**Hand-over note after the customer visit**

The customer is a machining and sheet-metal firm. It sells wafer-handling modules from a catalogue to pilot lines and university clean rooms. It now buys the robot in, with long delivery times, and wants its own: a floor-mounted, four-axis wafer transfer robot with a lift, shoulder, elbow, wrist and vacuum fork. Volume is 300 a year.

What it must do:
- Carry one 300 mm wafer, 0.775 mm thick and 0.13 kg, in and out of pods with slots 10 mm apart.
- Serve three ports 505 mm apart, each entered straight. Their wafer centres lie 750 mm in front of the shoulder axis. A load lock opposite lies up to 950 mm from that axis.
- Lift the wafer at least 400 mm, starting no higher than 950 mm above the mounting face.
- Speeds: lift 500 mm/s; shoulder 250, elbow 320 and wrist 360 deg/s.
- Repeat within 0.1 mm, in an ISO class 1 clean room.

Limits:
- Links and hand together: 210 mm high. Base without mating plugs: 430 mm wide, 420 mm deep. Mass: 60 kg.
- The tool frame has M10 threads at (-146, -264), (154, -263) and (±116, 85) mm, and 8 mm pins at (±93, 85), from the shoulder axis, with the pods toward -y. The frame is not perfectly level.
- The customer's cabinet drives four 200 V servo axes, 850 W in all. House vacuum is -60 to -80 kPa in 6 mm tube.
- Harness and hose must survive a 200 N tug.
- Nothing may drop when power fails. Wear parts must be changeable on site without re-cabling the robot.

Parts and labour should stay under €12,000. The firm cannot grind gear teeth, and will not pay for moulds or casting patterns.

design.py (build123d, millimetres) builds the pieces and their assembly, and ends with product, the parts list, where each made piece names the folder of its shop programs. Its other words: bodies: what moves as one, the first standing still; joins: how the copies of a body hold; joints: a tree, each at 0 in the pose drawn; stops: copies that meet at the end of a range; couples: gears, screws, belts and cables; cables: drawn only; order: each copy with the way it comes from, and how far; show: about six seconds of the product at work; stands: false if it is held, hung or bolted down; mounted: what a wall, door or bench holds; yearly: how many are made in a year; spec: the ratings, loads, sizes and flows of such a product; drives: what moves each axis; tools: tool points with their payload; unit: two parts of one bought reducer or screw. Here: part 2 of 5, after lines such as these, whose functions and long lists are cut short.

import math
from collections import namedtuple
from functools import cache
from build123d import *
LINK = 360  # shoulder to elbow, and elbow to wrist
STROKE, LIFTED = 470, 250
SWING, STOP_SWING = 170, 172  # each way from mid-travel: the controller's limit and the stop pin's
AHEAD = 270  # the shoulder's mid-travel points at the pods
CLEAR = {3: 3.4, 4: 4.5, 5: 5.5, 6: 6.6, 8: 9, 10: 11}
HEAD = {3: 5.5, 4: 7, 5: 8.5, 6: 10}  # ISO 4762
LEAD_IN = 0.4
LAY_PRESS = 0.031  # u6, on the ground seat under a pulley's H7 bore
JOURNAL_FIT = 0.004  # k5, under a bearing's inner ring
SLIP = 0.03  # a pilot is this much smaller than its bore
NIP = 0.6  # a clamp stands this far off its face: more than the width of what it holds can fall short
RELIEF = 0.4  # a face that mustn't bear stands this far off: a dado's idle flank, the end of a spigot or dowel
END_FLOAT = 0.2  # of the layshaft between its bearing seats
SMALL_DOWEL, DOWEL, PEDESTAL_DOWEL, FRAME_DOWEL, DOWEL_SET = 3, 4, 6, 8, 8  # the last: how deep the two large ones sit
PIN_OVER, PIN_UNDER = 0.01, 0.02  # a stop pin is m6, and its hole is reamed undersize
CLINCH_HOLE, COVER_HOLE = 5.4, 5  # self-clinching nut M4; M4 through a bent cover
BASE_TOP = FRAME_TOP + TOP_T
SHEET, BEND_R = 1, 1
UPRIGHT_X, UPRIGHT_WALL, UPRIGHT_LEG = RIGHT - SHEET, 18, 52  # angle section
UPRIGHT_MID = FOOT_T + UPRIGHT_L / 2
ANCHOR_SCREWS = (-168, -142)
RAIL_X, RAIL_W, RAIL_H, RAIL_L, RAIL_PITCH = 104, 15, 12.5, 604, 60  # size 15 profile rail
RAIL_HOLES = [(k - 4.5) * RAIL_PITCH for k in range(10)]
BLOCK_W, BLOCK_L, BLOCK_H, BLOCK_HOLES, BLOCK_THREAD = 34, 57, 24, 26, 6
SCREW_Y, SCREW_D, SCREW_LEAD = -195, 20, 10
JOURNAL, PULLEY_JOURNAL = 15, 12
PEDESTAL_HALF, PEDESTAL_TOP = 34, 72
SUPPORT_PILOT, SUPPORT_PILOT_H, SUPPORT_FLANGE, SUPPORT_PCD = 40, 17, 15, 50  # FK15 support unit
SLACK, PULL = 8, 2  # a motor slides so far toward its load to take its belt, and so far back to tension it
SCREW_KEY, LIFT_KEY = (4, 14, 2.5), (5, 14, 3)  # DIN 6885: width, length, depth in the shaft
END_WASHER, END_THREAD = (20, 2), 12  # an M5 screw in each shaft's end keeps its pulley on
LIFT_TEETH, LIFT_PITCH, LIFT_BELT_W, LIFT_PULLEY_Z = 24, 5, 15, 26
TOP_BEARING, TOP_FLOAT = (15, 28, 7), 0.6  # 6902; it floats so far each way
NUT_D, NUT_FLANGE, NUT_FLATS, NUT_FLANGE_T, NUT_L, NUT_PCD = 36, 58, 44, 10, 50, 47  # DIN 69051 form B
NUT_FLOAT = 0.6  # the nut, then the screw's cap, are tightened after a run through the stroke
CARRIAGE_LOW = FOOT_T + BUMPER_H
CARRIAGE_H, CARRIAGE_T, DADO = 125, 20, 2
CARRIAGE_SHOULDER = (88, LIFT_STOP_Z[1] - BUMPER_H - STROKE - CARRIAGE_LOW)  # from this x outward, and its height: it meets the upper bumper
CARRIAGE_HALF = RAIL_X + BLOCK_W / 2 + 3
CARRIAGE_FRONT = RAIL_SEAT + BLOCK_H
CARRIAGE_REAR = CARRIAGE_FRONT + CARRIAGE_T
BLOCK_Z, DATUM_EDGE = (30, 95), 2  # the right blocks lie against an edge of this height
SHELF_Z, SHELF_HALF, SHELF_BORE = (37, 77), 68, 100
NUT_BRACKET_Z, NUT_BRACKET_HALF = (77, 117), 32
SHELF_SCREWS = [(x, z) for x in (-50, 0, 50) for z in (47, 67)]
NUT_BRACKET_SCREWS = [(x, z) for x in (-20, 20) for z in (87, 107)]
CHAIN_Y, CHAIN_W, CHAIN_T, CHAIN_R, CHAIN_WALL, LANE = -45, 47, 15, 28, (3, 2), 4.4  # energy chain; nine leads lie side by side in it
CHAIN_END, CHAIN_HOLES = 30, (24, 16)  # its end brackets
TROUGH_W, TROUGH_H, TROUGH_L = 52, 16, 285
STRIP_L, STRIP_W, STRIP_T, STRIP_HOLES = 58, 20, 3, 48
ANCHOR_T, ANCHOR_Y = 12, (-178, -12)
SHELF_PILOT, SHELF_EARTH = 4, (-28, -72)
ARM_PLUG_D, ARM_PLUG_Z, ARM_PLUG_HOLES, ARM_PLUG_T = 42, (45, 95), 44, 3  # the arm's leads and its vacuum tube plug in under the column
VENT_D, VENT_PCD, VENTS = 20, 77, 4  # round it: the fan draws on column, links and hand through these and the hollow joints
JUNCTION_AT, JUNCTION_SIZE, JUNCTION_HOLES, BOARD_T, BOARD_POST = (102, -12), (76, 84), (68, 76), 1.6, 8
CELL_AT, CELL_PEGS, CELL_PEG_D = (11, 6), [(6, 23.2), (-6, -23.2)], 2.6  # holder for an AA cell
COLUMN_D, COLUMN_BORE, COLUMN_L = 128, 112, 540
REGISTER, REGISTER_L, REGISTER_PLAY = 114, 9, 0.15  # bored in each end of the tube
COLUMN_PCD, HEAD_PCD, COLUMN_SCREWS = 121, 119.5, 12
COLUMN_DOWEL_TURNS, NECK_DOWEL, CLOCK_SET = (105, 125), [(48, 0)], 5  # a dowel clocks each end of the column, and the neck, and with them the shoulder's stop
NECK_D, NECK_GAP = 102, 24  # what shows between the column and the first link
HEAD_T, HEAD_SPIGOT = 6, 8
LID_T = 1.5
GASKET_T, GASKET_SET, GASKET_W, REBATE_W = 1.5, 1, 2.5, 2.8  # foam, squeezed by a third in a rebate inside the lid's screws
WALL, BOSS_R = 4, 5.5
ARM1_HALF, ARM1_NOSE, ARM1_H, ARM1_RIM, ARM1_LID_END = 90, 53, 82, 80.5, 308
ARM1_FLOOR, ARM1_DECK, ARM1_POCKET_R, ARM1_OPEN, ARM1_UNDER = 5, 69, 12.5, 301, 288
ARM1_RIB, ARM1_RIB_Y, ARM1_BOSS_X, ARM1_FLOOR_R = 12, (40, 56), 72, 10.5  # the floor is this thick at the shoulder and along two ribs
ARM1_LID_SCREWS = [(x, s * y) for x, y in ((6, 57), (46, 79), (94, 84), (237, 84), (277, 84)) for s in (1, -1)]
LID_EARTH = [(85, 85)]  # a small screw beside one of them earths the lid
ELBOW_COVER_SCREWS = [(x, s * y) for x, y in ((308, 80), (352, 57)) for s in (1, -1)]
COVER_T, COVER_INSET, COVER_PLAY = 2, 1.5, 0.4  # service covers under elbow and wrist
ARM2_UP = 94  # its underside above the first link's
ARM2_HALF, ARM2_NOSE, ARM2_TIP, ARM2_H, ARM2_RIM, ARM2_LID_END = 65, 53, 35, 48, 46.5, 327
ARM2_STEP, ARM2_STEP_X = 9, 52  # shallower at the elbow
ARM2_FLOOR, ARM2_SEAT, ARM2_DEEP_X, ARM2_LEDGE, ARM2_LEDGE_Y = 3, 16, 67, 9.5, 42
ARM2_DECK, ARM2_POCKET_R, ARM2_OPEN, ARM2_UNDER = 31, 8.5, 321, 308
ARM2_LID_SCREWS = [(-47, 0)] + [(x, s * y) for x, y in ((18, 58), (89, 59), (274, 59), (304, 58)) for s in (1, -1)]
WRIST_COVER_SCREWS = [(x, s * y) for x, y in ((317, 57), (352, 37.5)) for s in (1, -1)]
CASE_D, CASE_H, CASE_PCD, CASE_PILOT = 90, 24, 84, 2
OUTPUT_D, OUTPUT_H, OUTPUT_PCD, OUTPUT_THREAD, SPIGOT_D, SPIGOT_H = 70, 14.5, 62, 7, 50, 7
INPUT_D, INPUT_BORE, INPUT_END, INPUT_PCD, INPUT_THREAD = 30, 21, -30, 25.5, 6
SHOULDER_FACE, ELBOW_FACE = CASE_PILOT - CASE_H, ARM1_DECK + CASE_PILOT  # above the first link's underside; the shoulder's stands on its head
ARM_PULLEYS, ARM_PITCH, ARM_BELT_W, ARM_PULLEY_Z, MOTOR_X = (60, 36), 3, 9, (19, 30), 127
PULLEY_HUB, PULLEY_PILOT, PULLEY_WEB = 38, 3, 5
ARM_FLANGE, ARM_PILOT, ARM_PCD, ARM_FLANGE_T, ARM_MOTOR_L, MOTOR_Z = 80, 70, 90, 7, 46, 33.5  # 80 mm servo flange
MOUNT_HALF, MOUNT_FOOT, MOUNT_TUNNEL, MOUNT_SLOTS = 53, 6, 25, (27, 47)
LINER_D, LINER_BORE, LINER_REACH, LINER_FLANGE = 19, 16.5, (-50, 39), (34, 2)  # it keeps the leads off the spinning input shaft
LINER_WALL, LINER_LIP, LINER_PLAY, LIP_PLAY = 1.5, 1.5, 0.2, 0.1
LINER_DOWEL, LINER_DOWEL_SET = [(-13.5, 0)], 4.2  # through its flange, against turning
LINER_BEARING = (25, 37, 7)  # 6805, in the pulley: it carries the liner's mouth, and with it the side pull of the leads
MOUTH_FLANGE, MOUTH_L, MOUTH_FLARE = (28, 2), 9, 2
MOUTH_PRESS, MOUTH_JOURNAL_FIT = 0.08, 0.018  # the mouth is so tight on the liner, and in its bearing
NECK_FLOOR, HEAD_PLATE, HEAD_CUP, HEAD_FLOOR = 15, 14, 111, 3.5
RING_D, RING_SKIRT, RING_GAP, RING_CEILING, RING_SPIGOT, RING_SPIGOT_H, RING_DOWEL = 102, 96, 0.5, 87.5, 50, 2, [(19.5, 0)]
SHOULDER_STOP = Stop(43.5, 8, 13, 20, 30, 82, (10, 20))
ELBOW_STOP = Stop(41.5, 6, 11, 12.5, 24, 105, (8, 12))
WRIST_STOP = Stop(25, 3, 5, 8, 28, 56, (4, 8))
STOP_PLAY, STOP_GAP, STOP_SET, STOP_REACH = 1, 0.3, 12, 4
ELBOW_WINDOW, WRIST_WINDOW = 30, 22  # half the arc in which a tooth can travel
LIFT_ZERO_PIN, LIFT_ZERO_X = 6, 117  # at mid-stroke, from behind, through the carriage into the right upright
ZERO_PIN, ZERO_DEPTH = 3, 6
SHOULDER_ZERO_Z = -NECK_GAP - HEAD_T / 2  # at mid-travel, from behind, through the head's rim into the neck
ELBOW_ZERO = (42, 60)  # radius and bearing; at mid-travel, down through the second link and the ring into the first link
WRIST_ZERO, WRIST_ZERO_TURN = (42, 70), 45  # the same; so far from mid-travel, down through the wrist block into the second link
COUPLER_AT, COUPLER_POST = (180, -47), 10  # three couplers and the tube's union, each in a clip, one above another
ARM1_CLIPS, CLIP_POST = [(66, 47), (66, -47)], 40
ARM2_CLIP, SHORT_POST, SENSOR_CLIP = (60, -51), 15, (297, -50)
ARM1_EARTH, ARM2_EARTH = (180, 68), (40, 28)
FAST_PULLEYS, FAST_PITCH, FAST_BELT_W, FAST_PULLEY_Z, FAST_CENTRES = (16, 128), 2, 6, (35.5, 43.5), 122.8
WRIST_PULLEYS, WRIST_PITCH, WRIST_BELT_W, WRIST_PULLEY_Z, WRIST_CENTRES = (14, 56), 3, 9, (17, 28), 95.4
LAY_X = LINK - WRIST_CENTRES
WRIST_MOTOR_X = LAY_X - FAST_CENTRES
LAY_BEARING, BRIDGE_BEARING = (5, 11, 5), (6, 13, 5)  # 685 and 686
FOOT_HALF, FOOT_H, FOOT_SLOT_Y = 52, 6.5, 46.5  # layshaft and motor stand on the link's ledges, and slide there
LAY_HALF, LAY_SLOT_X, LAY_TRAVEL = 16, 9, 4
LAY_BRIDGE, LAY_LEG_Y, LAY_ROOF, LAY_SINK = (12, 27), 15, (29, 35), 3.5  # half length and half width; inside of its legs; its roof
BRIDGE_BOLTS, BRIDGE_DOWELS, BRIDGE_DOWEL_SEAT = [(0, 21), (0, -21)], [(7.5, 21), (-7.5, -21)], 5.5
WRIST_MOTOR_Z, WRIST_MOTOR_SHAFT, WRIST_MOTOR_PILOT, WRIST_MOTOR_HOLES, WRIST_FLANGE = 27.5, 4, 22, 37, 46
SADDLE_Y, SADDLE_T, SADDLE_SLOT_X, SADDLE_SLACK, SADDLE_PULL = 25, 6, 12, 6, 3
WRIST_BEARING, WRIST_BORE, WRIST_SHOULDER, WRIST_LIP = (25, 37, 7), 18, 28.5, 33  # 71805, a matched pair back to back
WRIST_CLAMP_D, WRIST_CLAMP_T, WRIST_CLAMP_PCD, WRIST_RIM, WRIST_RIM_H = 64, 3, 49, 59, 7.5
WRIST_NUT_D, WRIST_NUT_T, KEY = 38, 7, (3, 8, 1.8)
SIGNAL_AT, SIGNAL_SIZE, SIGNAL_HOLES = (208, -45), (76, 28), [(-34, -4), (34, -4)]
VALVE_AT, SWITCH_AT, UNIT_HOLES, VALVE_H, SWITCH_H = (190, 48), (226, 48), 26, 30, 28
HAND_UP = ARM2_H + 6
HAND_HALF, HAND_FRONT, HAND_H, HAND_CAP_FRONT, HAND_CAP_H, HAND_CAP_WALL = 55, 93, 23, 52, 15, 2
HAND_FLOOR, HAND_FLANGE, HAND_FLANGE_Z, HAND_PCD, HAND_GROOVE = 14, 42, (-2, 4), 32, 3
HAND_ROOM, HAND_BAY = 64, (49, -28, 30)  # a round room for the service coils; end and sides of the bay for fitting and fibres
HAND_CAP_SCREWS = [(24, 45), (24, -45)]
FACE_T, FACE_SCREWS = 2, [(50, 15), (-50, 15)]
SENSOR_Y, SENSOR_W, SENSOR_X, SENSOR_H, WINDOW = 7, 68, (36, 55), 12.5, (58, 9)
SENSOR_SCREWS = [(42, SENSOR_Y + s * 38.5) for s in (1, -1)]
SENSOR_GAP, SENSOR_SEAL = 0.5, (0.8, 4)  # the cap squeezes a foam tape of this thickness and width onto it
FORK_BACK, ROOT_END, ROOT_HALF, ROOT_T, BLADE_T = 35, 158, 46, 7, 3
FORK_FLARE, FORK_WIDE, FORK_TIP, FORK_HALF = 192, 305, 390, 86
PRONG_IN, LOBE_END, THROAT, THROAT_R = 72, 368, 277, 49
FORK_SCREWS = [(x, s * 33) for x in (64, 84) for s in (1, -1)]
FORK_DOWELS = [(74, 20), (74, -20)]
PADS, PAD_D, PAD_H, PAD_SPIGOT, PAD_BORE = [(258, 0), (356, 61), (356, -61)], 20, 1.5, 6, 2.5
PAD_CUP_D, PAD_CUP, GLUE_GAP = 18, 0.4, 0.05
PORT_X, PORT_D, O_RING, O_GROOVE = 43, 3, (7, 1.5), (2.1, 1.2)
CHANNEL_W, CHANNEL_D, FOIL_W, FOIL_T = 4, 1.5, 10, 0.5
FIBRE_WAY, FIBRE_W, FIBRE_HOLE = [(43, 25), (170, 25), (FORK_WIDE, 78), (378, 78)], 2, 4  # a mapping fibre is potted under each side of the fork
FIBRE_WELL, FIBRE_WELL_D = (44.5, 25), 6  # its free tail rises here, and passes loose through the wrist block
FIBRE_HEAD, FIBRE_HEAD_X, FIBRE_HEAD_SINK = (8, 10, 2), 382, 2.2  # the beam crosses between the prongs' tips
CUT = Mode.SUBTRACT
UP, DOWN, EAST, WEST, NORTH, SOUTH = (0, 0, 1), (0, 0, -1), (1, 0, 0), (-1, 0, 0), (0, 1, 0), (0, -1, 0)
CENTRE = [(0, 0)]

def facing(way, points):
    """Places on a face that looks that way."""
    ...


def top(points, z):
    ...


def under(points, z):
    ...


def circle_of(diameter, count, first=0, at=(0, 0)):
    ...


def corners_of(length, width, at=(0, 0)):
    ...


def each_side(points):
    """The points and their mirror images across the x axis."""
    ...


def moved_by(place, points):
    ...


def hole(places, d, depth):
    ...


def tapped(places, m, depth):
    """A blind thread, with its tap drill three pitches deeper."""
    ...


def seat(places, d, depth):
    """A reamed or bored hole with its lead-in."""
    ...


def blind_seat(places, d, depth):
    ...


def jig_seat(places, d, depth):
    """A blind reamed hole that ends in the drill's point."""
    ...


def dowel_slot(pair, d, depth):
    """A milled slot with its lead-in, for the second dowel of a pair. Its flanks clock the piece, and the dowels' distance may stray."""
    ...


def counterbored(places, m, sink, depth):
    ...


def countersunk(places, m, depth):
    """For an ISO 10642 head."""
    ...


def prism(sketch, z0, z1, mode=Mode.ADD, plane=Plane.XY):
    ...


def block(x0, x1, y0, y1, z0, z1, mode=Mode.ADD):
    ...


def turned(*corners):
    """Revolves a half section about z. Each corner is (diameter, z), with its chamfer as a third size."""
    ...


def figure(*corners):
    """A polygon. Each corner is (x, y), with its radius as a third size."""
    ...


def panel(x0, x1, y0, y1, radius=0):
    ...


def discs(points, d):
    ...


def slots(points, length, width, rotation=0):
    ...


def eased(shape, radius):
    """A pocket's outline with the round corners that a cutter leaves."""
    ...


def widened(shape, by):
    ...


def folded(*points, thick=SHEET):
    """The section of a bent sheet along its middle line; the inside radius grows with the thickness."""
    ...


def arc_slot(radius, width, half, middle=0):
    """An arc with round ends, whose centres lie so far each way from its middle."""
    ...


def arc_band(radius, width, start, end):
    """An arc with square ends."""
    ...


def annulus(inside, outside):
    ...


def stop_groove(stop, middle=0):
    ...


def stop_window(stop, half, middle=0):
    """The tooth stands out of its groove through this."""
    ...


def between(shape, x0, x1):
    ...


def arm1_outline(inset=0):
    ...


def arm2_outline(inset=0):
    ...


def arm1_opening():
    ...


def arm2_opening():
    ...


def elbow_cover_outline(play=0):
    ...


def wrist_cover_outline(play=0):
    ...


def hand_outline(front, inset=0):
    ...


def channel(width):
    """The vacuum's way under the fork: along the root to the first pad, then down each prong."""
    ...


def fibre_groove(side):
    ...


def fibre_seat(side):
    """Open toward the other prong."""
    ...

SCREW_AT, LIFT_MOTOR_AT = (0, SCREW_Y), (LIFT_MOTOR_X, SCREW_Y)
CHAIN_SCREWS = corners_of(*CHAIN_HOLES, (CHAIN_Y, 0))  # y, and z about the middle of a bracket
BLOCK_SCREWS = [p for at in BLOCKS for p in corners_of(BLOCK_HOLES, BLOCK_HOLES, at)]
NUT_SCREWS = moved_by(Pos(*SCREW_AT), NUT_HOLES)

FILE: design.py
def make_loop_anchor():
    """Holds the energy chain's fixed end, and its trough."""
    half = (TROUGH_W + COVER_PLAY) / 2
    with BuildPart() as part:
        prism(panel(*ANCHOR_Y, -CHAIN_END / 2, CHAIN_END / 2, 3), -UPRIGHT_X - ANCHOR_T, -UPRIGHT_X, plane=Plane.YZ)
        block(-UPRIGHT_X - SHEET, -UPRIGHT_X, CHAIN_Y - half, CHAIN_Y + half, -CHAIN_END, CHAIN_END, CUT)
        counterbored(facing(WEST, [(-UPRIGHT_X - ANCHOR_T, y, 0) for y in ANCHOR_SCREWS]), 4, 4, ANCHOR_T)
        hole(facing(EAST, [(-UPRIGHT_X, y, z) for y, z in CHAIN_SCREWS]), 3, ANCHOR_T)  # M3 through
    return part.part


def make_chain_trough():
    """It backs and guides the chain's standing leg."""
    back, y0, y1 = -UPRIGHT_X - SHEET / 2, CHAIN_Y - (TROUGH_W - SHEET) / 2, CHAIN_Y + (TROUGH_W - SHEET) / 2
    with BuildPart() as part:
        prism(folded((back + TROUGH_H, y0), (back, y0), (back, y1), (back + TROUGH_H, y1)), -CHAIN_END / 2, TROUGH_L - CHAIN_END / 2)
        hole(facing(EAST, [(-UPRIGHT_X, y, z) for y, z in CHAIN_SCREWS]), CLEAR[3], SHEET)
    return part.part


def make_clamp_strip():
    with BuildPart() as part:
        prism(panel(-STRIP_L / 2, STRIP_L / 2, -STRIP_W / 2, STRIP_W / 2, 3), 0, STRIP_T)
        hole(top([(-STRIP_HOLES / 2, 0), (STRIP_HOLES / 2, 0)], STRIP_T), CLEAR[3], STRIP_T)
    return part.part


def circuit_board(size, holes, pegs=()):
    with BuildPart() as part:
        prism(panel(-size[0] / 2, size[0] / 2, -size[1] / 2, size[1] / 2), 0, BOARD_T)
        hole(top(holes, BOARD_T), 3.2, BOARD_T)
        if pegs:
            hole(top(pegs, BOARD_T), CELL_PEG_D, BOARD_T)
    return part.part


def make_junction_board():
    return circuit_board(JUNCTION_SIZE, corners_of(*JUNCTION_HOLES), moved_by(Pos(*CELL_AT), CELL_PEGS))


def make_signal_board():
    return circuit_board(SIGNAL_SIZE, SIGNAL_HOLES)


# ================================================================ carriage and column; heights count from the carriage's lower edge
ARM_PLUG_SCREWS = corners_of(ARM_PLUG_HOLES, ARM_PLUG_HOLES)
HEAD_SCREWS = circle_of(HEAD_PCD, COLUMN_SCREWS, 180 / COLUMN_SCREWS)
SHELF_DOWEL, HEAD_DOWEL = (circle_of(COLUMN_PCD, 1, turn) for turn in COLUMN_DOWEL_TURNS)


def make_carriage():
    """The shelf stands on the lower flank of its dado, and the nut bracket lifts by the upper flank of its own."""
    inside, shoulder = CARRIAGE_SHOULDER
    side = [(CARRIAGE_HALF, 0, 4), (CARRIAGE_HALF, shoulder, 2), (inside, shoulder, 11), (inside - CARRIAGE_H + shoulder, CARRIAGE_H, 4)]
    with BuildPart() as part:
        prism(figure(*side, *[(-x, z, r) for x, z, r in side[::-1]]), -CARRIAGE_REAR, DATUM_EDGE - CARRIAGE_FRONT, plane=Plane.XZ)
        block(-CARRIAGE_HALF, RAIL_X + BLOCK_W / 2, CARRIAGE_FRONT - DATUM_EDGE, CARRIAGE_FRONT, 0, CARRIAGE_H, CUT)
        prism(panel(-SHELF_HALF - 8, SHELF_HALF + 8, SHELF_Z[0], SHELF_Z[1] + RELIEF, 6.5), -CARRIAGE_REAR, DADO - CARRIAGE_REAR, CUT, Plane.XZ)
        prism(panel(-NUT_BRACKET_HALF - 8, NUT_BRACKET_HALF + 8, NUT_BRACKET_Z[0] - RELIEF, NUT_BRACKET_Z[1], 6.5), -CARRIAGE_FRONT - DADO, -CARRIAGE_FRONT, CUT, Plane.XZ)
        counterbored(facing(NORTH, [(x, CARRIAGE_REAR, z) for x, z in BLOCK_SCREWS]), 4, 5, CARRIAGE_T)
        counterbored(facing(NORTH, [(x, CARRIAGE_REAR, z) for x, z in NUT_BRACKET_SCREWS]), 6, 6, CARRIAGE_T)
        counterbored(facing(SOUTH, [(x, CARRIAGE_FRONT, z) for x, z in SHELF_SCREWS]), 6, 6, CARRIAGE_T)
        seat(facing(NORTH, [(LIFT_ZERO_X, CARRIAGE_REAR, UPRIGHT_MID - CARRIAGE_LOW - STROKE / 2)]), LIFT_ZERO_PIN, CARRIAGE_T)
    return part.part


def make_column_shelf():
    (z0, z1), back = SHELF_Z, CARRIAGE_REAR - DADO
    with BuildPart() as part:
        prism(panel(-SHELF_HALF, SHELF_HALF, back, 0) + discs(CENTRE, 2 * SHELF_HALF), z0, z1)
        turned((0, z1), (REGISTER - REGISTER_PLAY, z1), (REGISTER - REGISTER_PLAY, z1 + SHELF_PILOT, LEAD_IN), (0, z1 + SHELF_PILOT))  # the column's pilot
        hole(under(CENTRE, z0), SHELF_BORE, z1 - z0)
        hole(under(CENTRE, z1), ARM_PLUG_D + COVER_PLAY, SHELF_PILOT)
        hole(under(circle_of(VENT_PCD, VENTS), z1), VENT_D, SHELF_PILOT)
        hole(under(ARM_PLUG_SCREWS, z1), 3, SHELF_PILOT)  # M3 through
        counterbored(under(circle_of(COLUMN_PCD, COLUMN_SCREWS), z0), 4, 20, z1 - z0)
        blind_seat(top(SHELF_DOWEL, z1), SMALL_DOWEL, CLOCK_SET)
        tapped(under([SHELF_EARTH], z0), 4, 9)
        tapped(facing(SOUTH, [(x, back, z) for x, z in SHELF_SCREWS]), 6, 14.5)
        tapped(facing(WEST, [(-SHELF_HALF, y, (z0 + z1) / 2 + z) for y, z in CHAIN_SCREWS]), 3, 7.5)
    return part.part


def make_nut_bracket():
    (z0, z1), back = NUT_BRACKET_Z, CARRIAGE_FRONT + DADO
    with BuildPart() as part:
        prism(panel(-NUT_BRACKET_HALF, NUT_BRACKET_HALF, SCREW_Y, back) + discs([SCREW_AT], 2 * NUT_BRACKET_HALF), z0, z1)
        seat(under([SCREW_AT], z0), NUT_D + NUT_FLOAT, z1 - z0)
        hole(top([(0, SCREW_Y + 48)], z1), 40, z1 - z0)  # lightening
        tapped(under(NUT_SCREWS, z0), 6, 12)
        tapped(facing(NORTH, [(x, back, z) for x, z in NUT_BRACKET_SCREWS]), 6, 14.5)
    return part.part


def make_column():
    with BuildPart() as part:
        turned((COLUMN_BORE, REGISTER_L), (REGISTER, REGISTER_L), (REGISTER, 0, 0.3), (COLUMN_D, 0, 0.3), (COLUMN_D, COLUMN_L, 0.3),
               (REGISTER, COLUMN_L, 0.3), (REGISTER, COLUMN_L - REGISTER_L), (COLUMN_BORE, COLUMN_L - REGISTER_L))
        tapped(under(circle_of(COLUMN_PCD, COLUMN_SCREWS), 0), 4, 11.5)
        tapped(top(HEAD_SCREWS, COLUMN_L), 3, 7.5)
        jig_seat(under(SHELF_DOWEL, 0), SMALL_DOWEL, CLOCK_SET + 1)
        jig_seat(top(HEAD_DOWEL, COLUMN_L), SMALL_DOWEL, CLOCK_SET)
    return part.part


# ================================================================ shoulder and elbow; heights count from the first link's underside
ELBOW_AT = (LINK, 0)
AT_ELBOW = Location((LINK, 0, 0), (0, 0, 180))  # the elbow's belt drive is the shoulder's, turned round
CASE_SCREWS, OUTPUT_SCREWS, INPUT_SCREWS = circle_of(CASE_PCD, 12, 15), circle_of(OUTPUT_PCD, 16, 11.25), circle_of(INPUT_PCD, 6)
MOTOR_SCREWS = circle_of(ARM_PCD, 4, 45)
MOUNT_SLOT_PLACES = corners_of(2 * MOUNT_SLOTS[0], 2 * MOUNT_SLOTS[1])
MOUNT_SCREWS = moved_by(Pos(MOTOR_X + (PULL - SLACK) / 2, 0), MOUNT_SLOT_PLACES)
CASE_LIP, SPIGOT_SEAT = OUTPUT_D + 2, SPIGOT_H + LINER_FLANGE[1]  # the liner's flange is shut in under the reducer's spigot
NECK_FOOT, HEAD_FACE, RING_FACE, RING_TOP = SHOULDER_FACE - NECK_FLOOR, SHOULDER_FACE - OUTPUT_H, ELBOW_FACE + OUTPUT_H, ARM2_UP + ARM2_STEP
HEAD_TROUGH = NECK_FOOT - STOP_REACH - 0.5
HEAD_FOOT = HEAD_TROUGH - SHOULDER_STOP.depth - HEAD_FLOOR
REDUCER_PULLEY_H = ARM_PULLEY_Z[1] - (SHOULDER_FACE - INPUT_END)
ELBOW_ZERO_AT = circle_of(2 * ELBOW_ZERO[0], 1, ELBOW_ZERO[1])


def at_both_joints(points):
    return points + moved_by(AT_ELBOW, points)


def make_column_head():
    """A cup that hangs in the column and carries the reducer's output; the neck dips into it as a labyrinth."""
    rim, spigot, hollow, ceiling, c = -NECK_GAP, -NECK_GAP - HEAD_T - HEAD_SPIGOT, OUTPUT_D - 1, HEAD_FACE - HEAD_PLATE, LEAD_IN
    with BuildPart() as part:
        turned((LINER_D + LINER_PLAY, ceiling), (hollow, ceiling), (hollow, HEAD_FOOT, c), (HEAD_CUP, HEAD_FOOT, 1), (HEAD_CUP, spigot), (REGISTER - REGISTER_PLAY, spigot, 1), (REGISTER - REGISTER_PLAY, rim - HEAD_T),
               (COLUMN_D, rim - HEAD_T, 0.3), (COLUMN_D, rim, 0.5), (NECK_D + 2, rim, c), (NECK_D + 2, HEAD_TROUGH), (OUTPUT_D, HEAD_TROUGH), (OUTPUT_D, HEAD_FACE), (SPIGOT_D, HEAD_FACE, c),
               (SPIGOT_D, HEAD_FACE - SPIGOT_SEAT), (LINER_D + LINER_PLAY, HEAD_FACE - SPIGOT_SEAT, c))
        prism(stop_groove(SHOULDER_STOP, AHEAD + 180), HEAD_TROUGH - SHOULDER_STOP.depth, HEAD_TROUGH, CUT)
        countersunk(top(HEAD_SCREWS, rim), 3, HEAD_T)
        hole(top(OUTPUT_SCREWS, HEAD_FACE), CLEAR[3], HEAD_PLATE)
        seat(under(HEAD_DOWEL, rim - HEAD_T), SMALL_DOWEL, HEAD_T)
        seat(top(LINER_DOWEL, HEAD_FACE - SPIGOT_SEAT), SMALL_DOWEL, HEAD_PLATE)
        seat(facing(NORTH, [(0, COLUMN_D / 2, SHOULDER_ZERO_Z)]), ZERO_PIN, (COLUMN_D - NECK_D) / 2)
    return part.part


def make_neck():
    """A cup round the shoulder's reducer, and the nut of its case's screws."""
    c = LEAD_IN
    with BuildPart() as part:
        turned((CASE_LIP, NECK_FOOT, c), (NECK_D, NECK_FOOT, c), (NECK_D, -NIP, c), (CASE_D, -NIP, c), (CASE_D, SHOULDER_FACE), (CASE_LIP, SHOULDER_FACE, c))
        tapped(top(CASE_SCREWS, SHOULDER_FACE), 3, 8)
        blind_seat(under([(SHOULDER_STOP.radius, 0)], NECK_FOOT), SHOULDER_STOP.pin - PIN_UNDER, STOP_SET)
        blind_seat(top(NECK_DOWEL, -NIP), SMALL_DOWEL, CLOCK_SET)
        jig_seat(facing(WEST, [(-NECK_D / 2, 0, SHOULDER_ZERO_Z)]), ZERO_PIN, ZERO_DEPTH)
    return part.part


def keyseat(key, d, z):
    prism(slots([(0, z)], key[1], key[0], 90), d / 2 - key[2], d, CUT, Plane.YZ)


def make_cable_liner():
    """Heights as on the reducer."""
    (z0, z1), (flange, thick), face = LINER_REACH, LINER_FLANGE, OUTPUT_H + SPIGOT_H
    with BuildPart() as part:
        turned((LINER_BORE, z0, 0.5), (LINER_D, z0, 0.3), (LINER_D, face), (flange, face), (flange, face + thick - LIP_PLAY), (LINER_D, face + thick - LIP_PLAY), (LINER_D, z1, 0.3), (LINER_BORE, z1, 0.5))
        hole(top(LINER_DOWEL, face + thick), CLEAR[3], thick)
    return part.part


def make_liner_mouth():
    """It is pushed onto the liner's end, and flares for the leads. The pulley's outer face is z = 0."""
    (flange, thick), journal, socket, floor = MOUTH_FLANGE, LINER_BEARING[0] + MOUTH_JOURNAL_FIT, LINER_D - MOUTH_PRESS, INPUT_END - LINER_REACH[0] - REDUCER_PULLEY_H
    with BuildPart() as part:
        turned((socket, -MOUTH_L, LEAD_IN), (journal, -MOUTH_L, LEAD_IN), (journal, 0), (flange, 0), (flange, thick, 0.5), (LINER_BORE, thick, MOUTH_FLARE), (LINER_BORE, floor), (socket, floor))
    return part.part


def stop_block(stop, height, tooth, rails=False):
    """Its tooth lies on +x. Rails beside the pin's track keep it from tipping where the groove has no roof."""
    width = stop.width - STOP_GAP
    with BuildPart() as part:
        prism(arc_band(stop.radius, width, -stop.block, stop.block), 0, height)
        prism(arc_band(stop.radius, width if rails else stop.pin, -stop.block, stop.block), height, height + tooth)
        prism(arc_slot(stop.radius, stop.pin + STOP_PLAY, STOP_SWING, 180), height, height + tooth, CUT)
    return part.part


def make_shoulder_stop():
    return stop_block(SHOULDER_STOP, SHOULDER_STOP.depth, NECK_FOOT - HEAD_TROUGH - STOP_GAP, rails=True)


def make_elbow_stop():
    return stop_block(ELBOW_STOP, ELBOW_STOP.depth - LIP_PLAY, RING_TOP - ELBOW_STOP.depth - ARM1_H - STOP_PLAY)


def make_motor_mount():
    """It slides on its slots to tension the belt, which leaves through its tunnel."""
    half = ARM_FLANGE / 2
    with BuildPart() as part:
        prism(panel(-half, half, -MOUNT_HALF, MOUNT_HALF, 3), ARM1_RIB, MOTOR_Z)
        for side in (1, -1):
            block(-half, half, side * half, side * MOUNT_HALF, ARM1_RIB + MOUNT_FOOT, MOTOR_Z, CUT)
        block(-half, 0, -MOUNT_TUNNEL, MOUNT_TUNNEL, ARM1_RIB, ARM_PULLEY_Z[1], CUT)
        seat(top(CENTRE, MOTOR_Z), ARM_PILOT, MOTOR_Z - ARM1_RIB)
        tapped(top(MOTOR_SCREWS, MOTOR_Z), 5, 11)
        prism(slots(MOUNT_SLOT_PLACES, CLEAR[4] + SLACK + PULL, CLEAR[4]), ARM1_RIB, MOTOR_Z, CUT)
    return part.part

def make_first_link():
    """A tub that is open at the top, and under the elbow's deck at the bottom."""
    (y0, y1), floor = ARM1_RIB_Y, between(arm1_opening(), ARM1_BOSS_X, LINK)
    with BuildPart() as part:
        prism(arm1_outline(), 0, ARM1_H)
        block(-LINK, ARM1_LID_END, -LINK, LINK, ARM1_RIM, ARM1_H, CUT)
        prism(arm1_opening(), ARM1_RIB, ARM1_RIM, CUT)
        for lane_y in ((-LINK, -y1), (-y0, y0), (y1, LINK)):
            prism(eased(floor & panel(0, LINK, *lane_y), ARM1_FLOOR_R), ARM1_FLOOR, ARM1_RIB, CUT)
        prism(widened(arm1_opening(), REBATE_W), ARM1_RIM - GASKET_SET, ARM1_RIM, CUT)
        prism(eased(between(arm1_outline(WALL + 1), ARM1_UNDER, 2 * LINK) - discs(ELBOW_COVER_SCREWS, 2 * BOSS_R), ARM1_POCKET_R), 0, ARM1_DECK, CUT)
        prism(elbow_cover_outline(), 0, COVER_T, CUT)
        seat(under(CENTRE, 0), CASE_D, CASE_PILOT)
        hole(under([ELBOW_AT], ARM1_DECK), CASE_D, CASE_PILOT)  # here the lead-in is the case's own
        hole(under(CENTRE, 0), PULLEY_HUB + 6, ARM1_RIB)
        hole(top([ELBOW_AT], ARM1_H), CASE_LIP, ARM1_H - ELBOW_FACE)
        hole(under(CASE_SCREWS, 0), CLEAR[3], ARM1_RIB)
        tapped(under(moved_by(Pos(*ELBOW_AT), CASE_SCREWS), ELBOW_FACE), 3, 7.5)
        seat(top([(LINK + ELBOW_STOP.radius, 0)], ARM1_H), ELBOW_STOP.pin - PIN_UNDER, ARM1_H - ELBOW_FACE)
        seat(top(moved_by(Pos(*ELBOW_AT), ELBOW_ZERO_AT), ARM1_H), ZERO_PIN, ARM1_H - ELBOW_FACE)
        blind_seat(under(NECK_DOWEL, 0), SMALL_DOWEL, CLOCK_SET)
        tapped(top(ARM1_LID_SCREWS, ARM1_RIM), 4, 8)
        tapped(top(LID_EARTH, ARM1_RIM), 3, 8)
        tapped(top(at_both_joints(MOUNT_SCREWS), ARM1_RIB), 4, 7.5)
        tapped(top(ARM1_CLIPS + [COUPLER_AT], ARM1_RIB), 3, 7.5)
        hole(under([ARM1_EARTH], 0), 4, ARM1_FLOOR)  # M4 through
        tapped(under(ELBOW_COVER_SCREWS, COVER_T), 3, 7)
    return part.part


def lid(outline, end, screws, small_screws=()):
    with BuildPart() as part:
        prism(between(outline, -LINK, end - COVER_PLAY), 0, LID_T)
        hole(top(screws, LID_T), CLEAR[4], LID_T)
        if small_screws:
            hole(top(small_screws, LID_T), CLEAR[3], LID_T)
    return part.part


def gasket(opening):
    """Closed-cell foam with a sticky back."""
    with BuildPart() as part:
        prism(widened(opening, GASKET_W) - opening, 0, GASKET_T)
    return part.part


def service_cover(outline, screws):
    with BuildPart() as part:
        prism(outline, 0, COVER_T)
        hole(under(screws, 0), CLEAR[3], COVER_T)
    return part.part


def make_first_lid():
    return lid(arm1_outline(), ARM1_LID_END, ARM1_LID_SCREWS, LID_EARTH)


def make_first_gasket():
    return gasket(arm1_opening())


def make_elbow_cover():
    return service_cover(elbow_cover_outline(COVER_PLAY), ELBOW_COVER_SCREWS)


def make_elbow_ring():
    """The spacer between the links, on the reducer's output. Its skirt hangs over the first link as a labyrinth."""
    skirt, spigot, bore, floor, c = ARM1_H + RING_GAP, RING_TOP + RING_SPIGOT_H, LINER_D + LINER_PLAY, RING_TOP - ELBOW_STOP.depth, LEAD_IN
    with BuildPart() as part:
        turned((bore, RING_FACE + SPIGOT_SEAT, c), (SPIGOT_D, RING_FACE + SPIGOT_SEAT), (SPIGOT_D, RING_FACE, c), (OUTPUT_D, RING_FACE), (OUTPUT_D, RING_CEILING), (RING_SKIRT, RING_CEILING), (RING_SKIRT, skirt),
               (RING_D, skirt, 0.5), (RING_D, RING_TOP, c), (RING_SPIGOT - SLIP, RING_TOP), (RING_SPIGOT - SLIP, spigot, c), (bore, spigot, c))
        prism(stop_groove(ELBOW_STOP, 180), floor, RING_TOP, CUT)
        prism(stop_window(ELBOW_STOP, ELBOW_WINDOW, 180), RING_CEILING, floor, CUT)
        hole(top(OUTPUT_SCREWS, RING_TOP), CLEAR[3], RING_TOP - RING_FACE)
        blind_seat(top(RING_DOWEL, spigot), DOWEL, 6)
        blind_seat(under(LINER_DOWEL, RING_FACE + SPIGOT_SEAT), SMALL_DOWEL, LINER_DOWEL_SET)
        seat(top(ELBOW_ZERO_AT, RING_TOP), ZERO_PIN, RING_TOP - RING_CEILING)
    return part.part


# ================================================================ second link and wrist drive; heights count from the second link's underside
WRIST_AT, LAY_AT, WRIST_MOTOR_AT = (LINK, 0), (LAY_X, 0), (WRIST_MOTOR_X, 0)
WRIST_CLAMP_SCREWS = circle_of(WRIST_CLAMP_PCD, 5)[1:]  # the stop's block takes the fifth place
WRIST_MOTOR_SCREWS = corners_of(WRIST_MOTOR_HOLES, WRIST_MOTOR_HOLES)
LAY_SLOTS, SADDLE_SLOTS = (corners_of(2 * x, 2 * FOOT_SLOT_Y) for x in (LAY_SLOT_X, SADDLE_SLOT_X))
LEDGE_SCREWS = moved_by(Pos(*LAY_AT), LAY_SLOTS) + moved_by(Pos(WRIST_MOTOR_X + (SADDLE_SLACK - SADDLE_PULL) / 2, 0), SADDLE_SLOTS)
SIGNAL_SCREWS = moved_by(Pos(*SIGNAL_AT), SIGNAL_HOLES)
UNIT_SCREWS = [(x + s * UNIT_HOLES / 2, y) for x, y in (VALVE_AT, SWITCH_AT) for s in (-1, 1)]
WRIST_CLAMP_Z = ARM2_H + NIP
WRIST_BEARING_Z = WRIST_CLAMP_Z - 2 * WRIST_BEARING[2]
FOOT_TOP = ARM2_LEDGE + FOOT_H
LAY_FOOT = FOOT_TOP - LAY_BEARING[2]


def make_second_link():
    with BuildPart() as part:
        prism(arm2_outline(), 0, ARM2_H)
        prism(figure((-LINK, 0), (ARM2_STEP_X + ARM2_STEP, 0), (ARM2_STEP_X, ARM2_STEP), (-LINK, ARM2_STEP)), -LINK, LINK, CUT, Plane.XZ)
        block(-LINK, ARM2_LID_END, -LINK, LINK, ARM2_RIM, ARM2_H, CUT)
        prism(arm2_opening(), ARM2_SEAT, ARM2_RIM, CUT)
        prism(widened(arm2_opening(), REBATE_W), ARM2_RIM - GASKET_SET, ARM2_RIM, CUT)
        prism(eased(between(arm2_opening(), ARM2_DEEP_X, LINK), ARM2_POCKET_R - 0.1), ARM2_LEDGE, ARM2_SEAT, CUT)
        prism(panel(ARM2_DEEP_X, ARM2_OPEN, -ARM2_LEDGE_Y, ARM2_LEDGE_Y, ARM2_POCKET_R), ARM2_FLOOR, ARM2_LEDGE, CUT)
        prism(eased(between(arm2_outline(WALL + 0.5), ARM2_UNDER, 2 * LINK) - discs(WRIST_COVER_SCREWS, 2 * BOSS_R - 2), ARM2_POCKET_R), 0, ARM2_DECK, CUT)
        prism(wrist_cover_outline(), 0, COVER_T, CUT)
        seat(under(CENTRE, ARM2_STEP), RING_SPIGOT, RING_SPIGOT_H + RELIEF)  # the ring bears by its wide face alone
        hole(top(CENTRE, ARM2_SEAT), LINER_D + 1, ARM2_SEAT)
        hole(top(OUTPUT_SCREWS + ELBOW_ZERO_AT, ARM2_SEAT), CLEAR[3], ARM2_SEAT)
        seat(under(RING_DOWEL, ARM2_STEP + RING_SPIGOT_H + RELIEF), DOWEL, ARM2_SEAT)
        seat(top([WRIST_AT], ARM2_H), WRIST_BEARING[1], ARM2_H - WRIST_BEARING_Z)
        prism(Pos(*WRIST_AT) * stop_groove(WRIST_STOP), ARM2_H - WRIST_STOP.depth, ARM2_H, CUT)
        hole(top([WRIST_AT], ARM2_H), WRIST_LIP, ARM2_H)
        blind_seat(top(circle_of(2 * WRIST_ZERO[0], 1, WRIST_ZERO[1] + WRIST_ZERO_TURN, WRIST_AT), ARM2_H), ZERO_PIN, ZERO_DEPTH)
        tapped(top(moved_by(Pos(LINK, 0), WRIST_CLAMP_SCREWS), ARM2_H), 3, 8)
        tapped(top(ARM2_LID_SCREWS, ARM2_RIM), 4, 8)
        tapped(top(LEDGE_SCREWS + SIGNAL_SCREWS + UNIT_SCREWS + [SENSOR_CLIP], ARM2_LEDGE), 3, 6.3)
        tapped(top([ARM2_CLIP], ARM2_SEAT), 3, 7.5)
        hole(top([ARM2_EARTH], ARM2_SEAT), 4, ARM2_SEAT)  # M4 through
        tapped(under(WRIST_COVER_SCREWS, COVER_T), 3, 7)
    return part.part


def make_second_lid():
    return lid(arm2_outline(), ARM2_LID_END, ARM2_LID_SCREWS)


def make_second_gasket():
    return gasket(arm2_opening())


def make_wrist_cover():
    return service_cover(wrist_cover_outline(COVER_PLAY), WRIST_COVER_SCREWS)


def make_layshaft_base():
    """It slides on its slots to tension the wrist belt."""
    with BuildPart() as part:
        prism(panel(-LAY_HALF, LAY_HALF, -FOOT_HALF, FOOT_HALF, 3), ARM2_LEDGE, FOOT_TOP)
        seat(top(CENTRE, FOOT_TOP), LAY_BEARING[1], LAY_BEARING[2])
        hole(top(CENTRE, FOOT_TOP), LAY_BEARING[1] - 2, FOOT_H)
        hole(top(BRIDGE_BOLTS, FOOT_TOP), 3, FOOT_H)  # M3 through
        seat(top(BRIDGE_DOWELS, FOOT_TOP), SMALL_DOWEL, FOOT_H)
        prism(slots(LAY_SLOTS, CLEAR[3] + LAY_TRAVEL, CLEAR[3]), ARM2_LEDGE, FOOT_TOP, CUT)
    return part.part


def make_layshaft_bridge():
    """It lifts off with the layshaft, which frees the wrist belt."""
    (x, y), (ceiling, roof) = LAY_BRIDGE, LAY_ROOF
    with BuildPart() as part:
        prism(panel(-x, x, -y, y, 3), FOOT_TOP, roof)
        block(-x, x, -LAY_LEG_Y, LAY_LEG_Y, FOOT_TOP, ceiling, CUT)
        seat(under(CENTRE, ceiling), BRIDGE_BEARING[1], BRIDGE_BEARING[2] + END_FLOAT)
        hole(top(CENTRE, roof), BRIDGE_BEARING[1] - 2, roof - ceiling)
        counterbored(top(BRIDGE_BOLTS, roof), 3, LAY_SINK, roof - FOOT_TOP)
        blind_seat(under(BRIDGE_DOWELS[:1], FOOT_TOP), SMALL_DOWEL, BRIDGE_DOWEL_SEAT)
        dowel_slot(under(BRIDGE_DOWELS, FOOT_TOP), SMALL_DOWEL, BRIDGE_DOWEL_SEAT)
    return part.part


def make_layshaft():
    (lower, upper), (z0, z1), c = (LAY_BEARING[0], BRIDGE_BEARING[0]), FAST_PULLEY_Z, 0.15
    with BuildPart() as part:
        turned((0, LAY_FOOT), (lower + JOURNAL_FIT, LAY_FOOT, 0.3), (lower + JOURNAL_FIT, FOOT_TOP), (upper + LAY_PRESS, FOOT_TOP, c), (upper + LAY_PRESS, WRIST_PULLEY_Z[1]), (upper + 2, WRIST_PULLEY_Z[1]),
               (upper + 2, LAY_ROOF[0]), (upper + JOURNAL_FIT, LAY_ROOF[0]), (upper + JOURNAL_FIT, z0, c), (lower + LAY_PRESS, z0), (lower + LAY_PRESS, z1, 0.3), (0, z1))
    return part.part


def make_motor_saddle():
    """The wrist's motor hangs under it, shaft up; it slides on its slots to tension the fast belt."""
    half, wall, roof = WRIST_FLANGE / 2, SADDLE_Y + SADDLE_T, WRIST_MOTOR_Z + SADDLE_T
    with BuildPart() as part:
        prism(panel(-half, half, -FOOT_HALF, FOOT_HALF, 3), ARM2_LEDGE, FOOT_TOP)
        block(-half, half, -wall, wall, FOOT_TOP, roof)
        block(-half, half, -SADDLE_Y, SADDLE_Y, ARM2_LEDGE, WRIST_MOTOR_Z, CUT)
        seat(under(CENTRE, WRIST_MOTOR_Z), WRIST_MOTOR_PILOT, SADDLE_T)
        hole(top(WRIST_MOTOR_SCREWS, roof), 3, SADDLE_T)  # M3 through
        prism(slots(SADDLE_SLOTS, CLEAR[3] + SADDLE_SLACK + SADDLE_PULL, CLEAR[3]), ARM2_LEDGE, FOOT_TOP, CUT)
    return part.part


def make_wrist_clamp():
    """Holds the wrist bearings down and roofs the stop's groove; its rim stands in a groove of the wrist block as a labyrinth."""
    with BuildPart() as part:
        turned((WRIST_LIP, 0), (WRIST_CLAMP_D, 0, 0.3), (WRIST_CLAMP_D, WRIST_RIM_H, 0.3), (WRIST_RIM, WRIST_RIM_H, 0.3), (WRIST_RIM, WRIST_CLAMP_T), (WRIST_LIP, WRIST_CLAMP_T, 0.3))
        countersunk(top(WRIST_CLAMP_SCREWS, WRIST_CLAMP_T), 3, WRIST_CLAMP_T)
        prism(stop_window(WRIST_STOP, WRIST_WINDOW), 0, WRIST_CLAMP_T, CUT)
    return part.part


def make_wrist_stop():
    return stop_block(WRIST_STOP, WRIST_STOP.depth, HAND_UP + HAND_GROOVE - ARM2_H - STOP_PLAY)


# ================================================================ hand; heights count from its underside
HAND_SCREWS, HAND_DOWEL, HAND_STOP_PIN = circle_of(HAND_PCD, 4, 45), [(-HAND_PCD / 2, 0)], [(-WRIST_STOP.radius, 0)]
WRIST_ZERO_AT = circle_of(2 * WRIST_ZERO[0], 1, WRIST_ZERO[1])  # a boss of the cap shuts it
WRIST_END = WRIST_PULLEY_Z[0] - WRIST_NUT_T - HAND_UP
KEY_Z = sum(WRIST_PULLEY_Z) / 2 - HAND_UP
WRIST_THREAD = (WRIST_BEARING[0], 1.5, WRIST_NUT_T + 1.5)  # M25 x 1.5, and its length


def make_wrist_shaft():
    d, ledge, (z0, z1), recess, c = WRIST_BEARING[0], WRIST_CLAMP_Z - HAND_UP, HAND_FLANGE_Z, WRIST_BORE + 2 * LINER_LIP, LEAD_IN
    with BuildPart() as part:
        turned((WRIST_BORE, WRIST_END, c), (d, WRIST_END, 1), (d, ledge), (WRIST_SHOULDER, ledge), (WRIST_SHOULDER, z0), (HAND_FLANGE - SLIP, z0, c), (HAND_FLANGE - SLIP, z1, c),
               (recess, z1), (recess, z1 - LINER_LIP), (WRIST_BORE, z1 - LINER_LIP, c))
        hole(top(HAND_SCREWS, z1), 3, z1 - z0)  # M3 through
        seat(top(HAND_DOWEL, z1), SMALL_DOWEL, z1 - z0)
        keyseat(KEY, d, KEY_Z)
    return part.part


def make_wrist_spacer():
    bore, length = WRIST_BEARING[0] + 0.1, WRIST_BEARING_Z - WRIST_PULLEY_Z[1]
    with BuildPart() as part:
        turned((bore, 0), (WRIST_SHOULDER, 0), (WRIST_SHOULDER, length, 0.2), (bore, length, 0.3))
    return part.part


def make_wrist_liner():
    """A slippery sleeve for tube and lead. Its lip lies on z = 0, shut in between shaft and block."""
    inside, outside, lip, foot = WRIST_BORE - 2 * LINER_WALL, WRIST_BORE - LINER_PLAY, WRIST_BORE + 2 * LINER_LIP - LINER_PLAY, WRIST_END + LINER_LIP - HAND_FLANGE_Z[1]
    with BuildPart() as part:
        turned((inside, foot, 0.7), (outside, foot, 0.3), (outside, 0), (lip, 0), (lip, LINER_LIP - LIP_PLAY), (inside, LINER_LIP - LIP_PLAY, 0.7))
    return part.part


def make_wrist_block():
    track = WRIST_STOP.pin + STOP_PLAY
    with BuildPart() as part:
        prism(hand_outline(HAND_FRONT), 0, HAND_H)
        prism(discs(CENTRE, HAND_ROOM) + panel(0, *HAND_BAY, 5.5), HAND_FLOOR, HAND_H, CUT)
        prism(panel(FORK_BACK - 0.5, 2 * HAND_FRONT, -ROOT_HALF - 0.2, ROOT_HALF + 0.2, 5.5), 0, ROOT_T, CUT)
        prism(annulus(WRIST_RIM - 1.2, WRIST_CLAMP_D + 1.2), 0, HAND_GROOVE, CUT)
        prism(annulus(2 * WRIST_STOP.radius - track, 2 * WRIST_STOP.radius + track), 0, HAND_GROOVE, CUT)  # the stop's tooth stands in it
        seat(top(HAND_STOP_PIN, HAND_FLOOR), WRIST_STOP.pin - PIN_UNDER, HAND_FLOOR)
        seat(top(WRIST_ZERO_AT, HAND_H), ZERO_PIN, HAND_H)
        hole(top(each_side(FIBRE_WAY[:1]), HAND_FLOOR), FIBRE_HOLE, HAND_FLOOR)
        seat(under(CENTRE, 0), HAND_FLANGE, HAND_FLANGE_Z[1])
        hole(under(CENTRE, 0), WRIST_BORE, HAND_FLOOR)
        hole(under(HAND_SCREWS, 0), CLEAR[3], HAND_FLOOR)
        blind_seat(under(HAND_DOWEL, HAND_FLANGE_Z[1]) + under(FORK_DOWELS, ROOT_T), SMALL_DOWEL, 5)
        hole(top([(PORT_X, 0)], HAND_FLOOR), 5, HAND_FLOOR)  # M5 through, for the vacuum fitting
        counterbored(top(FORK_SCREWS, HAND_H), 4, 2, HAND_H)
        tapped(top(HAND_CAP_SCREWS + SENSOR_SCREWS, HAND_H), 3, 6.5)
        tapped(facing(EAST, [(HAND_FRONT, y, z) for y, z in FACE_SCREWS]), 3, 7)
    return part.part


def make_wrist_cap():
    roof = HAND_H + HAND_CAP_H
    with BuildPart() as part:
        prism(hand_outline(HAND_CAP_FRONT), HAND_H, roof)
        prism(eased(hand_outline(HAND_CAP_FRONT, HAND_CAP_WALL) - discs(HAND_CAP_SCREWS + WRIST_ZERO_AT, 2 * BOSS_R), 3.2), HAND_H, roof - HAND_CAP_WALL, CUT)
        block(SENSOR_X[0], HAND_CAP_FRONT, SENSOR_Y - SENSOR_W / 2 - SENSOR_GAP, SENSOR_Y + SENSOR_W / 2 + SENSOR_GAP, HAND_H, roof - HAND_CAP_WALL, CUT)
        countersunk(top(HAND_CAP_SCREWS, roof), 3, HAND_CAP_H)
    return part.part


def make_face_plate():
    with BuildPart() as part:
        prism(panel(-HAND_HALF, HAND_HALF, ROOT_T + 0.3, HAND_H, 1), 0, FACE_T)
        hole(top(FACE_SCREWS, FACE_T), CLEAR[3], FACE_T)
    return part.part


def make_fork():
    side = [(FORK_BACK, ROOT_HALF, 6), (FORK_FLARE, ROOT_HALF, 60), (FORK_WIDE, FORK_HALF, 20), (FORK_TIP, FORK_HALF, 2), (FORK_TIP, PRONG_IN, 2), (LOBE_END, PRONG_IN, 5.5), (LOBE_END, THROAT_R, 4), (THROAT + THROAT_R, THROAT_R, 0)]
    with BuildPart() as part:
        prism(figure(*[(x, -y, r) for x, y, r in side], *side[::-1]) - discs([(THROAT + THROAT_R, 0)], 2 * THROAT_R), 0, ROOT_T)
        block(ROOT_END, FORK_TIP, -FORK_HALF, FORK_HALF, BLADE_T, ROOT_T, CUT)
        prism(channel(FOIL_W + 2 * COVER_PLAY), 0, FOIL_T, CUT)
        prism(channel(CHANNEL_W), 0, CHANNEL_D, CUT)
        for hand in (1, -1):
            prism(fibre_groove(hand), 0, CHANNEL_D, CUT)
            prism(fibre_seat(hand), 0, FIBRE_HEAD_SINK, CUT)
        hole(top(each_side([FIBRE_WELL]), ROOT_T), FIBRE_WELL_D, ROOT_T)
        hole(top(PADS, BLADE_T), PAD_SPIGOT, BLADE_T)
        hole(top([(PORT_X, 0)], ROOT_T), PORT_D + 0.2, ROOT_T)
        prism(discs([(PORT_X, 0)], O_RING[0] + 2 * O_GROOVE[0]) - discs([(PORT_X, 0)], O_RING[0]), ROOT_T - O_GROOVE[1], ROOT_T, CUT)
        hole(top(FORK_SCREWS, ROOT_T), 4, ROOT_T)  # M4 through
        seat(top(FORK_DOWELS[:1], ROOT_T), SMALL_DOWEL, ROOT_T)
        dowel_slot(top(FORK_DOWELS, ROOT_T), SMALL_DOWEL, ROOT_T)
    return part.part


def make_channel_cover():
    with BuildPart() as part:
        prism(channel(FOIL_W), 0, FOIL_T)
    return part.part


def make_pad():
    # Carbon-filled, dissipative PEEK, set in conductive glue on a bare seat: it drains the wafer's charge into the fork
    spigot, cup = PAD_SPIGOT - GLUE_GAP, PAD_H - PAD_CUP
    with BuildPart() as part:
        turned((PAD_BORE, -1.2), (spigot, -1.2), (spigot, 0), (PAD_D, 0), (PAD_D, PAD_H, 0.2), (PAD_CUP_D, PAD_H), (PAD_CUP_D, cup), (PAD_BORE, cup))
    return part.part


# ================================================================ bought parts
def hexagon(flats):
    with BuildSketch() as sketch:
        RegularPolygon(flats / 2, 6, major_radius=False)
    return sketch.sketch


@cache
def make_screw(standard, m, length):
    shank = [(0, -length), (m, -length, 0.12 * m)]
    with BuildPart() as part:
        if standard == "ISO4762":
            turned(*shank, (m, 0), (HEAD[m], 0), (HEAD[m], m, 0.1 * m), (0, m))
            prism(hexagon({3: 2.5, 4: 3, 5: 4, 6: 5}[m]), 0.45 * m, m, CUT)
        elif standard == "ISO10642":
            turned(*shank, (m, -0.62 * m), (2.24 * m, 0), (0, 0))
            prism(hexagon({3: 2, 4: 2.5, 5: 3, 6: 4}[m]), -0.44 * m, 0, CUT)
        elif standard == "ISO4026":
            turned(*shank, (m, 0), (0, 0))
            prism(hexagon(m / 2), -0.4 * m, 0, CUT)
        else:
            d, high = {3: (5.6, 2.4), 4: (8, 3.1)}[m]
            turned(*shank, (m, 0), (d, 0), (d, 0.45 * high), (0.85 * d, 0.8 * high), (0.6 * d, high), (0, high))
            prism(panel(-0.27 * d, 0.27 * d, -0.4, 0.4) + panel(-0.4, 0.4, -0.27 * d, 0.27 * d), 0.4 * high, high, CUT)
    return part.part


@cache
def make_dowel(d, length):
    with BuildPart() as part:
        turned((0, 0), (d, 0, 0.1 * d), (d, length, 0.1 * d), (0, length))
    return part.part


def tube(inside, outside, z0, z1):
    turned((inside, z0), (outside, z0), (outside, z1), (inside, z1))


@cache
def make_inner_ring(bore, outside, width):
    with BuildPart() as part:
        tube(bore, bore + 0.32 * (outside - bore), 0, width)
    return part.part


@cache
def make_outer_ring(bore, outside, width):
    inside = bore + 0.32 * (outside - bore) + 0.4
    with BuildPart() as part:
        turned((inside, 0), (outside, 0, 0.3), (outside, width, 0.3), (inside, width))
    return part.part


def race(play=0):
    """The vee of a reducer's crossed rollers, from below."""
    return [(56 + play, -13), (56 + play, -9), (60 + play, -7), (56 + play, -5), (56 + play, 0.2)]


def make_reducer_case():
    with BuildPart() as part:
        turned((INPUT_D + 0.1, -CASE_H), (CASE_D - SLIP, -CASE_H, 0.4), (CASE_D - SLIP, 0, 0.4), (56.1, 0), *race(0.1)[-2:0:-1], (56.1, -13.2), (INPUT_D + 0.1, -13.2))
        hole(top(CASE_SCREWS, 0), 3.5, CASE_H)
    return part.part


def make_reducer_output():
    end = OUTPUT_H + SPIGOT_H
    with BuildPart() as part:
        turned((44.1, -13), *race(), (OUTPUT_D, 0.2), (OUTPUT_D, OUTPUT_H, 0.3), (SPIGOT_D - SLIP, OUTPUT_H), (SPIGOT_D - SLIP, end, 0.4), (INPUT_BORE, end), (INPUT_BORE, end - 2), (INPUT_D + 0.1, end - 2),
               (INPUT_D + 0.1, 8.1), (44.1, 8.1))
        hole(top(OUTPUT_SCREWS, OUTPUT_H), 3, OUTPUT_THREAD)
    return part.part


def make_wave_generator():
    with BuildPart() as part:
        turned((INPUT_BORE, INPUT_END), (INPUT_D - SLIP, INPUT_END, 0.3), (INPUT_D - SLIP, -13.1), (44, -13.1), (44, 8), (INPUT_D - SLIP, 8), (INPUT_D - SLIP, OUTPUT_H + 4), (INPUT_BORE, OUTPUT_H + 4))
        hole(under(INPUT_SCREWS, INPUT_END), 3, INPUT_THREAD)
    return part.part


def make_buffer(stop):
    """A length of urethane bar, as it lies between the block and the end of the groove."""
    with BuildPart() as part:
        prism(arc_band(stop.radius, stop.buffer[0], stop.block, stop.groove + 20) & stop_groove(stop), 0, stop.buffer[1])
    return part.part


@cache
def make_clinch_nut():
    with BuildPart() as part:
        turned((4, -0.9), (CLINCH_HOLE, -0.9), (CLINCH_HOLE, 0), (7.9, 0), (7.9, 2), (4, 2))
    return part.part


@cache
def make_spacer(m, length, stud):
    """A hexagon spacer with a stud below and a thread above."""
    with BuildPart() as part:
        prism(hexagon(HEAD[m]), 0, length)
        tube(0, m, -stud, 0)
        hole(top(CENTRE, length), m, min(length - 1, 9))
    return part.part


def rail_section(play=0):
    half, waist = RAIL_W / 2 + play, RAIL_W / 2 - 1.5 + play
    side = [(half, 0), (half, 4), (waist, 5.5), (waist, 8), (half, 9.5), (half, RAIL_H + play)]
    return figure(*side, *[(-x, y) for x, y in side[::-1]])


def make_rail():
    with BuildPart() as part:
        prism(rail_section(), -RAIL_L / 2, RAIL_L / 2)
        places = facing(NORTH, [(0, RAIL_H, z) for z in RAIL_HOLES])
        hole(places, CLEAR[4], RAIL_H)
        hole(places, 7.5, 5.3)
    return part.part


def make_guide_block():
    with BuildPart() as part:
        prism(panel(-BLOCK_W / 2, BLOCK_W / 2, 4.5, BLOCK_H), -20, 20)
        prism(panel(0.5 - BLOCK_W / 2, BLOCK_W / 2 - 0.5, 4.5, BLOCK_H - 0.5, 1.5), -BLOCK_L / 2, BLOCK_L / 2)  # end caps and seals
        prism(rail_section(0.03), -BLOCK_L / 2, BLOCK_L / 2, CUT)
        hole(facing(NORTH, [(x, BLOCK_H, z) for x, z in corners_of(BLOCK_HOLES, BLOCK_HOLES)]), 4, BLOCK_THREAD)
    return part.part


LIFT_PULLEY_H, LIFT_SHAFT, FLAT = LIFT_BELT_W + 5, 14, 0.5
SUPPORT_FOOT, SUPPORT_TOP = PEDESTAL_TOP - SUPPORT_PILOT_H, PEDESTAL_TOP + SUPPORT_FLANGE
LOCKNUT_Z, LIFT_KEY_Z = SUPPORT_FOOT - 8, LIFT_PULLEY_Z + LIFT_PULLEY_H / 2


def make_ball_screw():
    ledge = BASE_TOP + TOP_FLOAT
    with BuildPart() as part:
        turned((0, LIFT_PULLEY_Z), (PULLEY_JOURNAL, LIFT_PULLEY_Z, 0.5), (PULLEY_JOURNAL, LIFT_PULLEY_Z + LIFT_PULLEY_H), (JOURNAL, LIFT_PULLEY_Z + LIFT_PULLEY_H, 0.5), (JOURNAL, SUPPORT_TOP), (SCREW_D, SUPPORT_TOP),
               (SCREW_D, BASE_TOP - 3), (JOURNAL + 3, BASE_TOP - 3), (JOURNAL + 3, ledge), (JOURNAL, ledge), (JOURNAL, ledge + TOP_BEARING[2], 0.5), (0, ledge + TOP_BEARING[2]))
        block(-JOURNAL, JOURNAL, -JOURNAL, FLAT - PULLEY_JOURNAL / 2, LIFT_PULLEY_Z + 4, LIFT_PULLEY_Z + LIFT_PULLEY_H - 4, CUT)
        keyseat(SCREW_KEY, PULLEY_JOURNAL, LIFT_KEY_Z)
        hole(under(CENTRE, LIFT_PULLEY_Z), 5, END_THREAD)
    return part.part
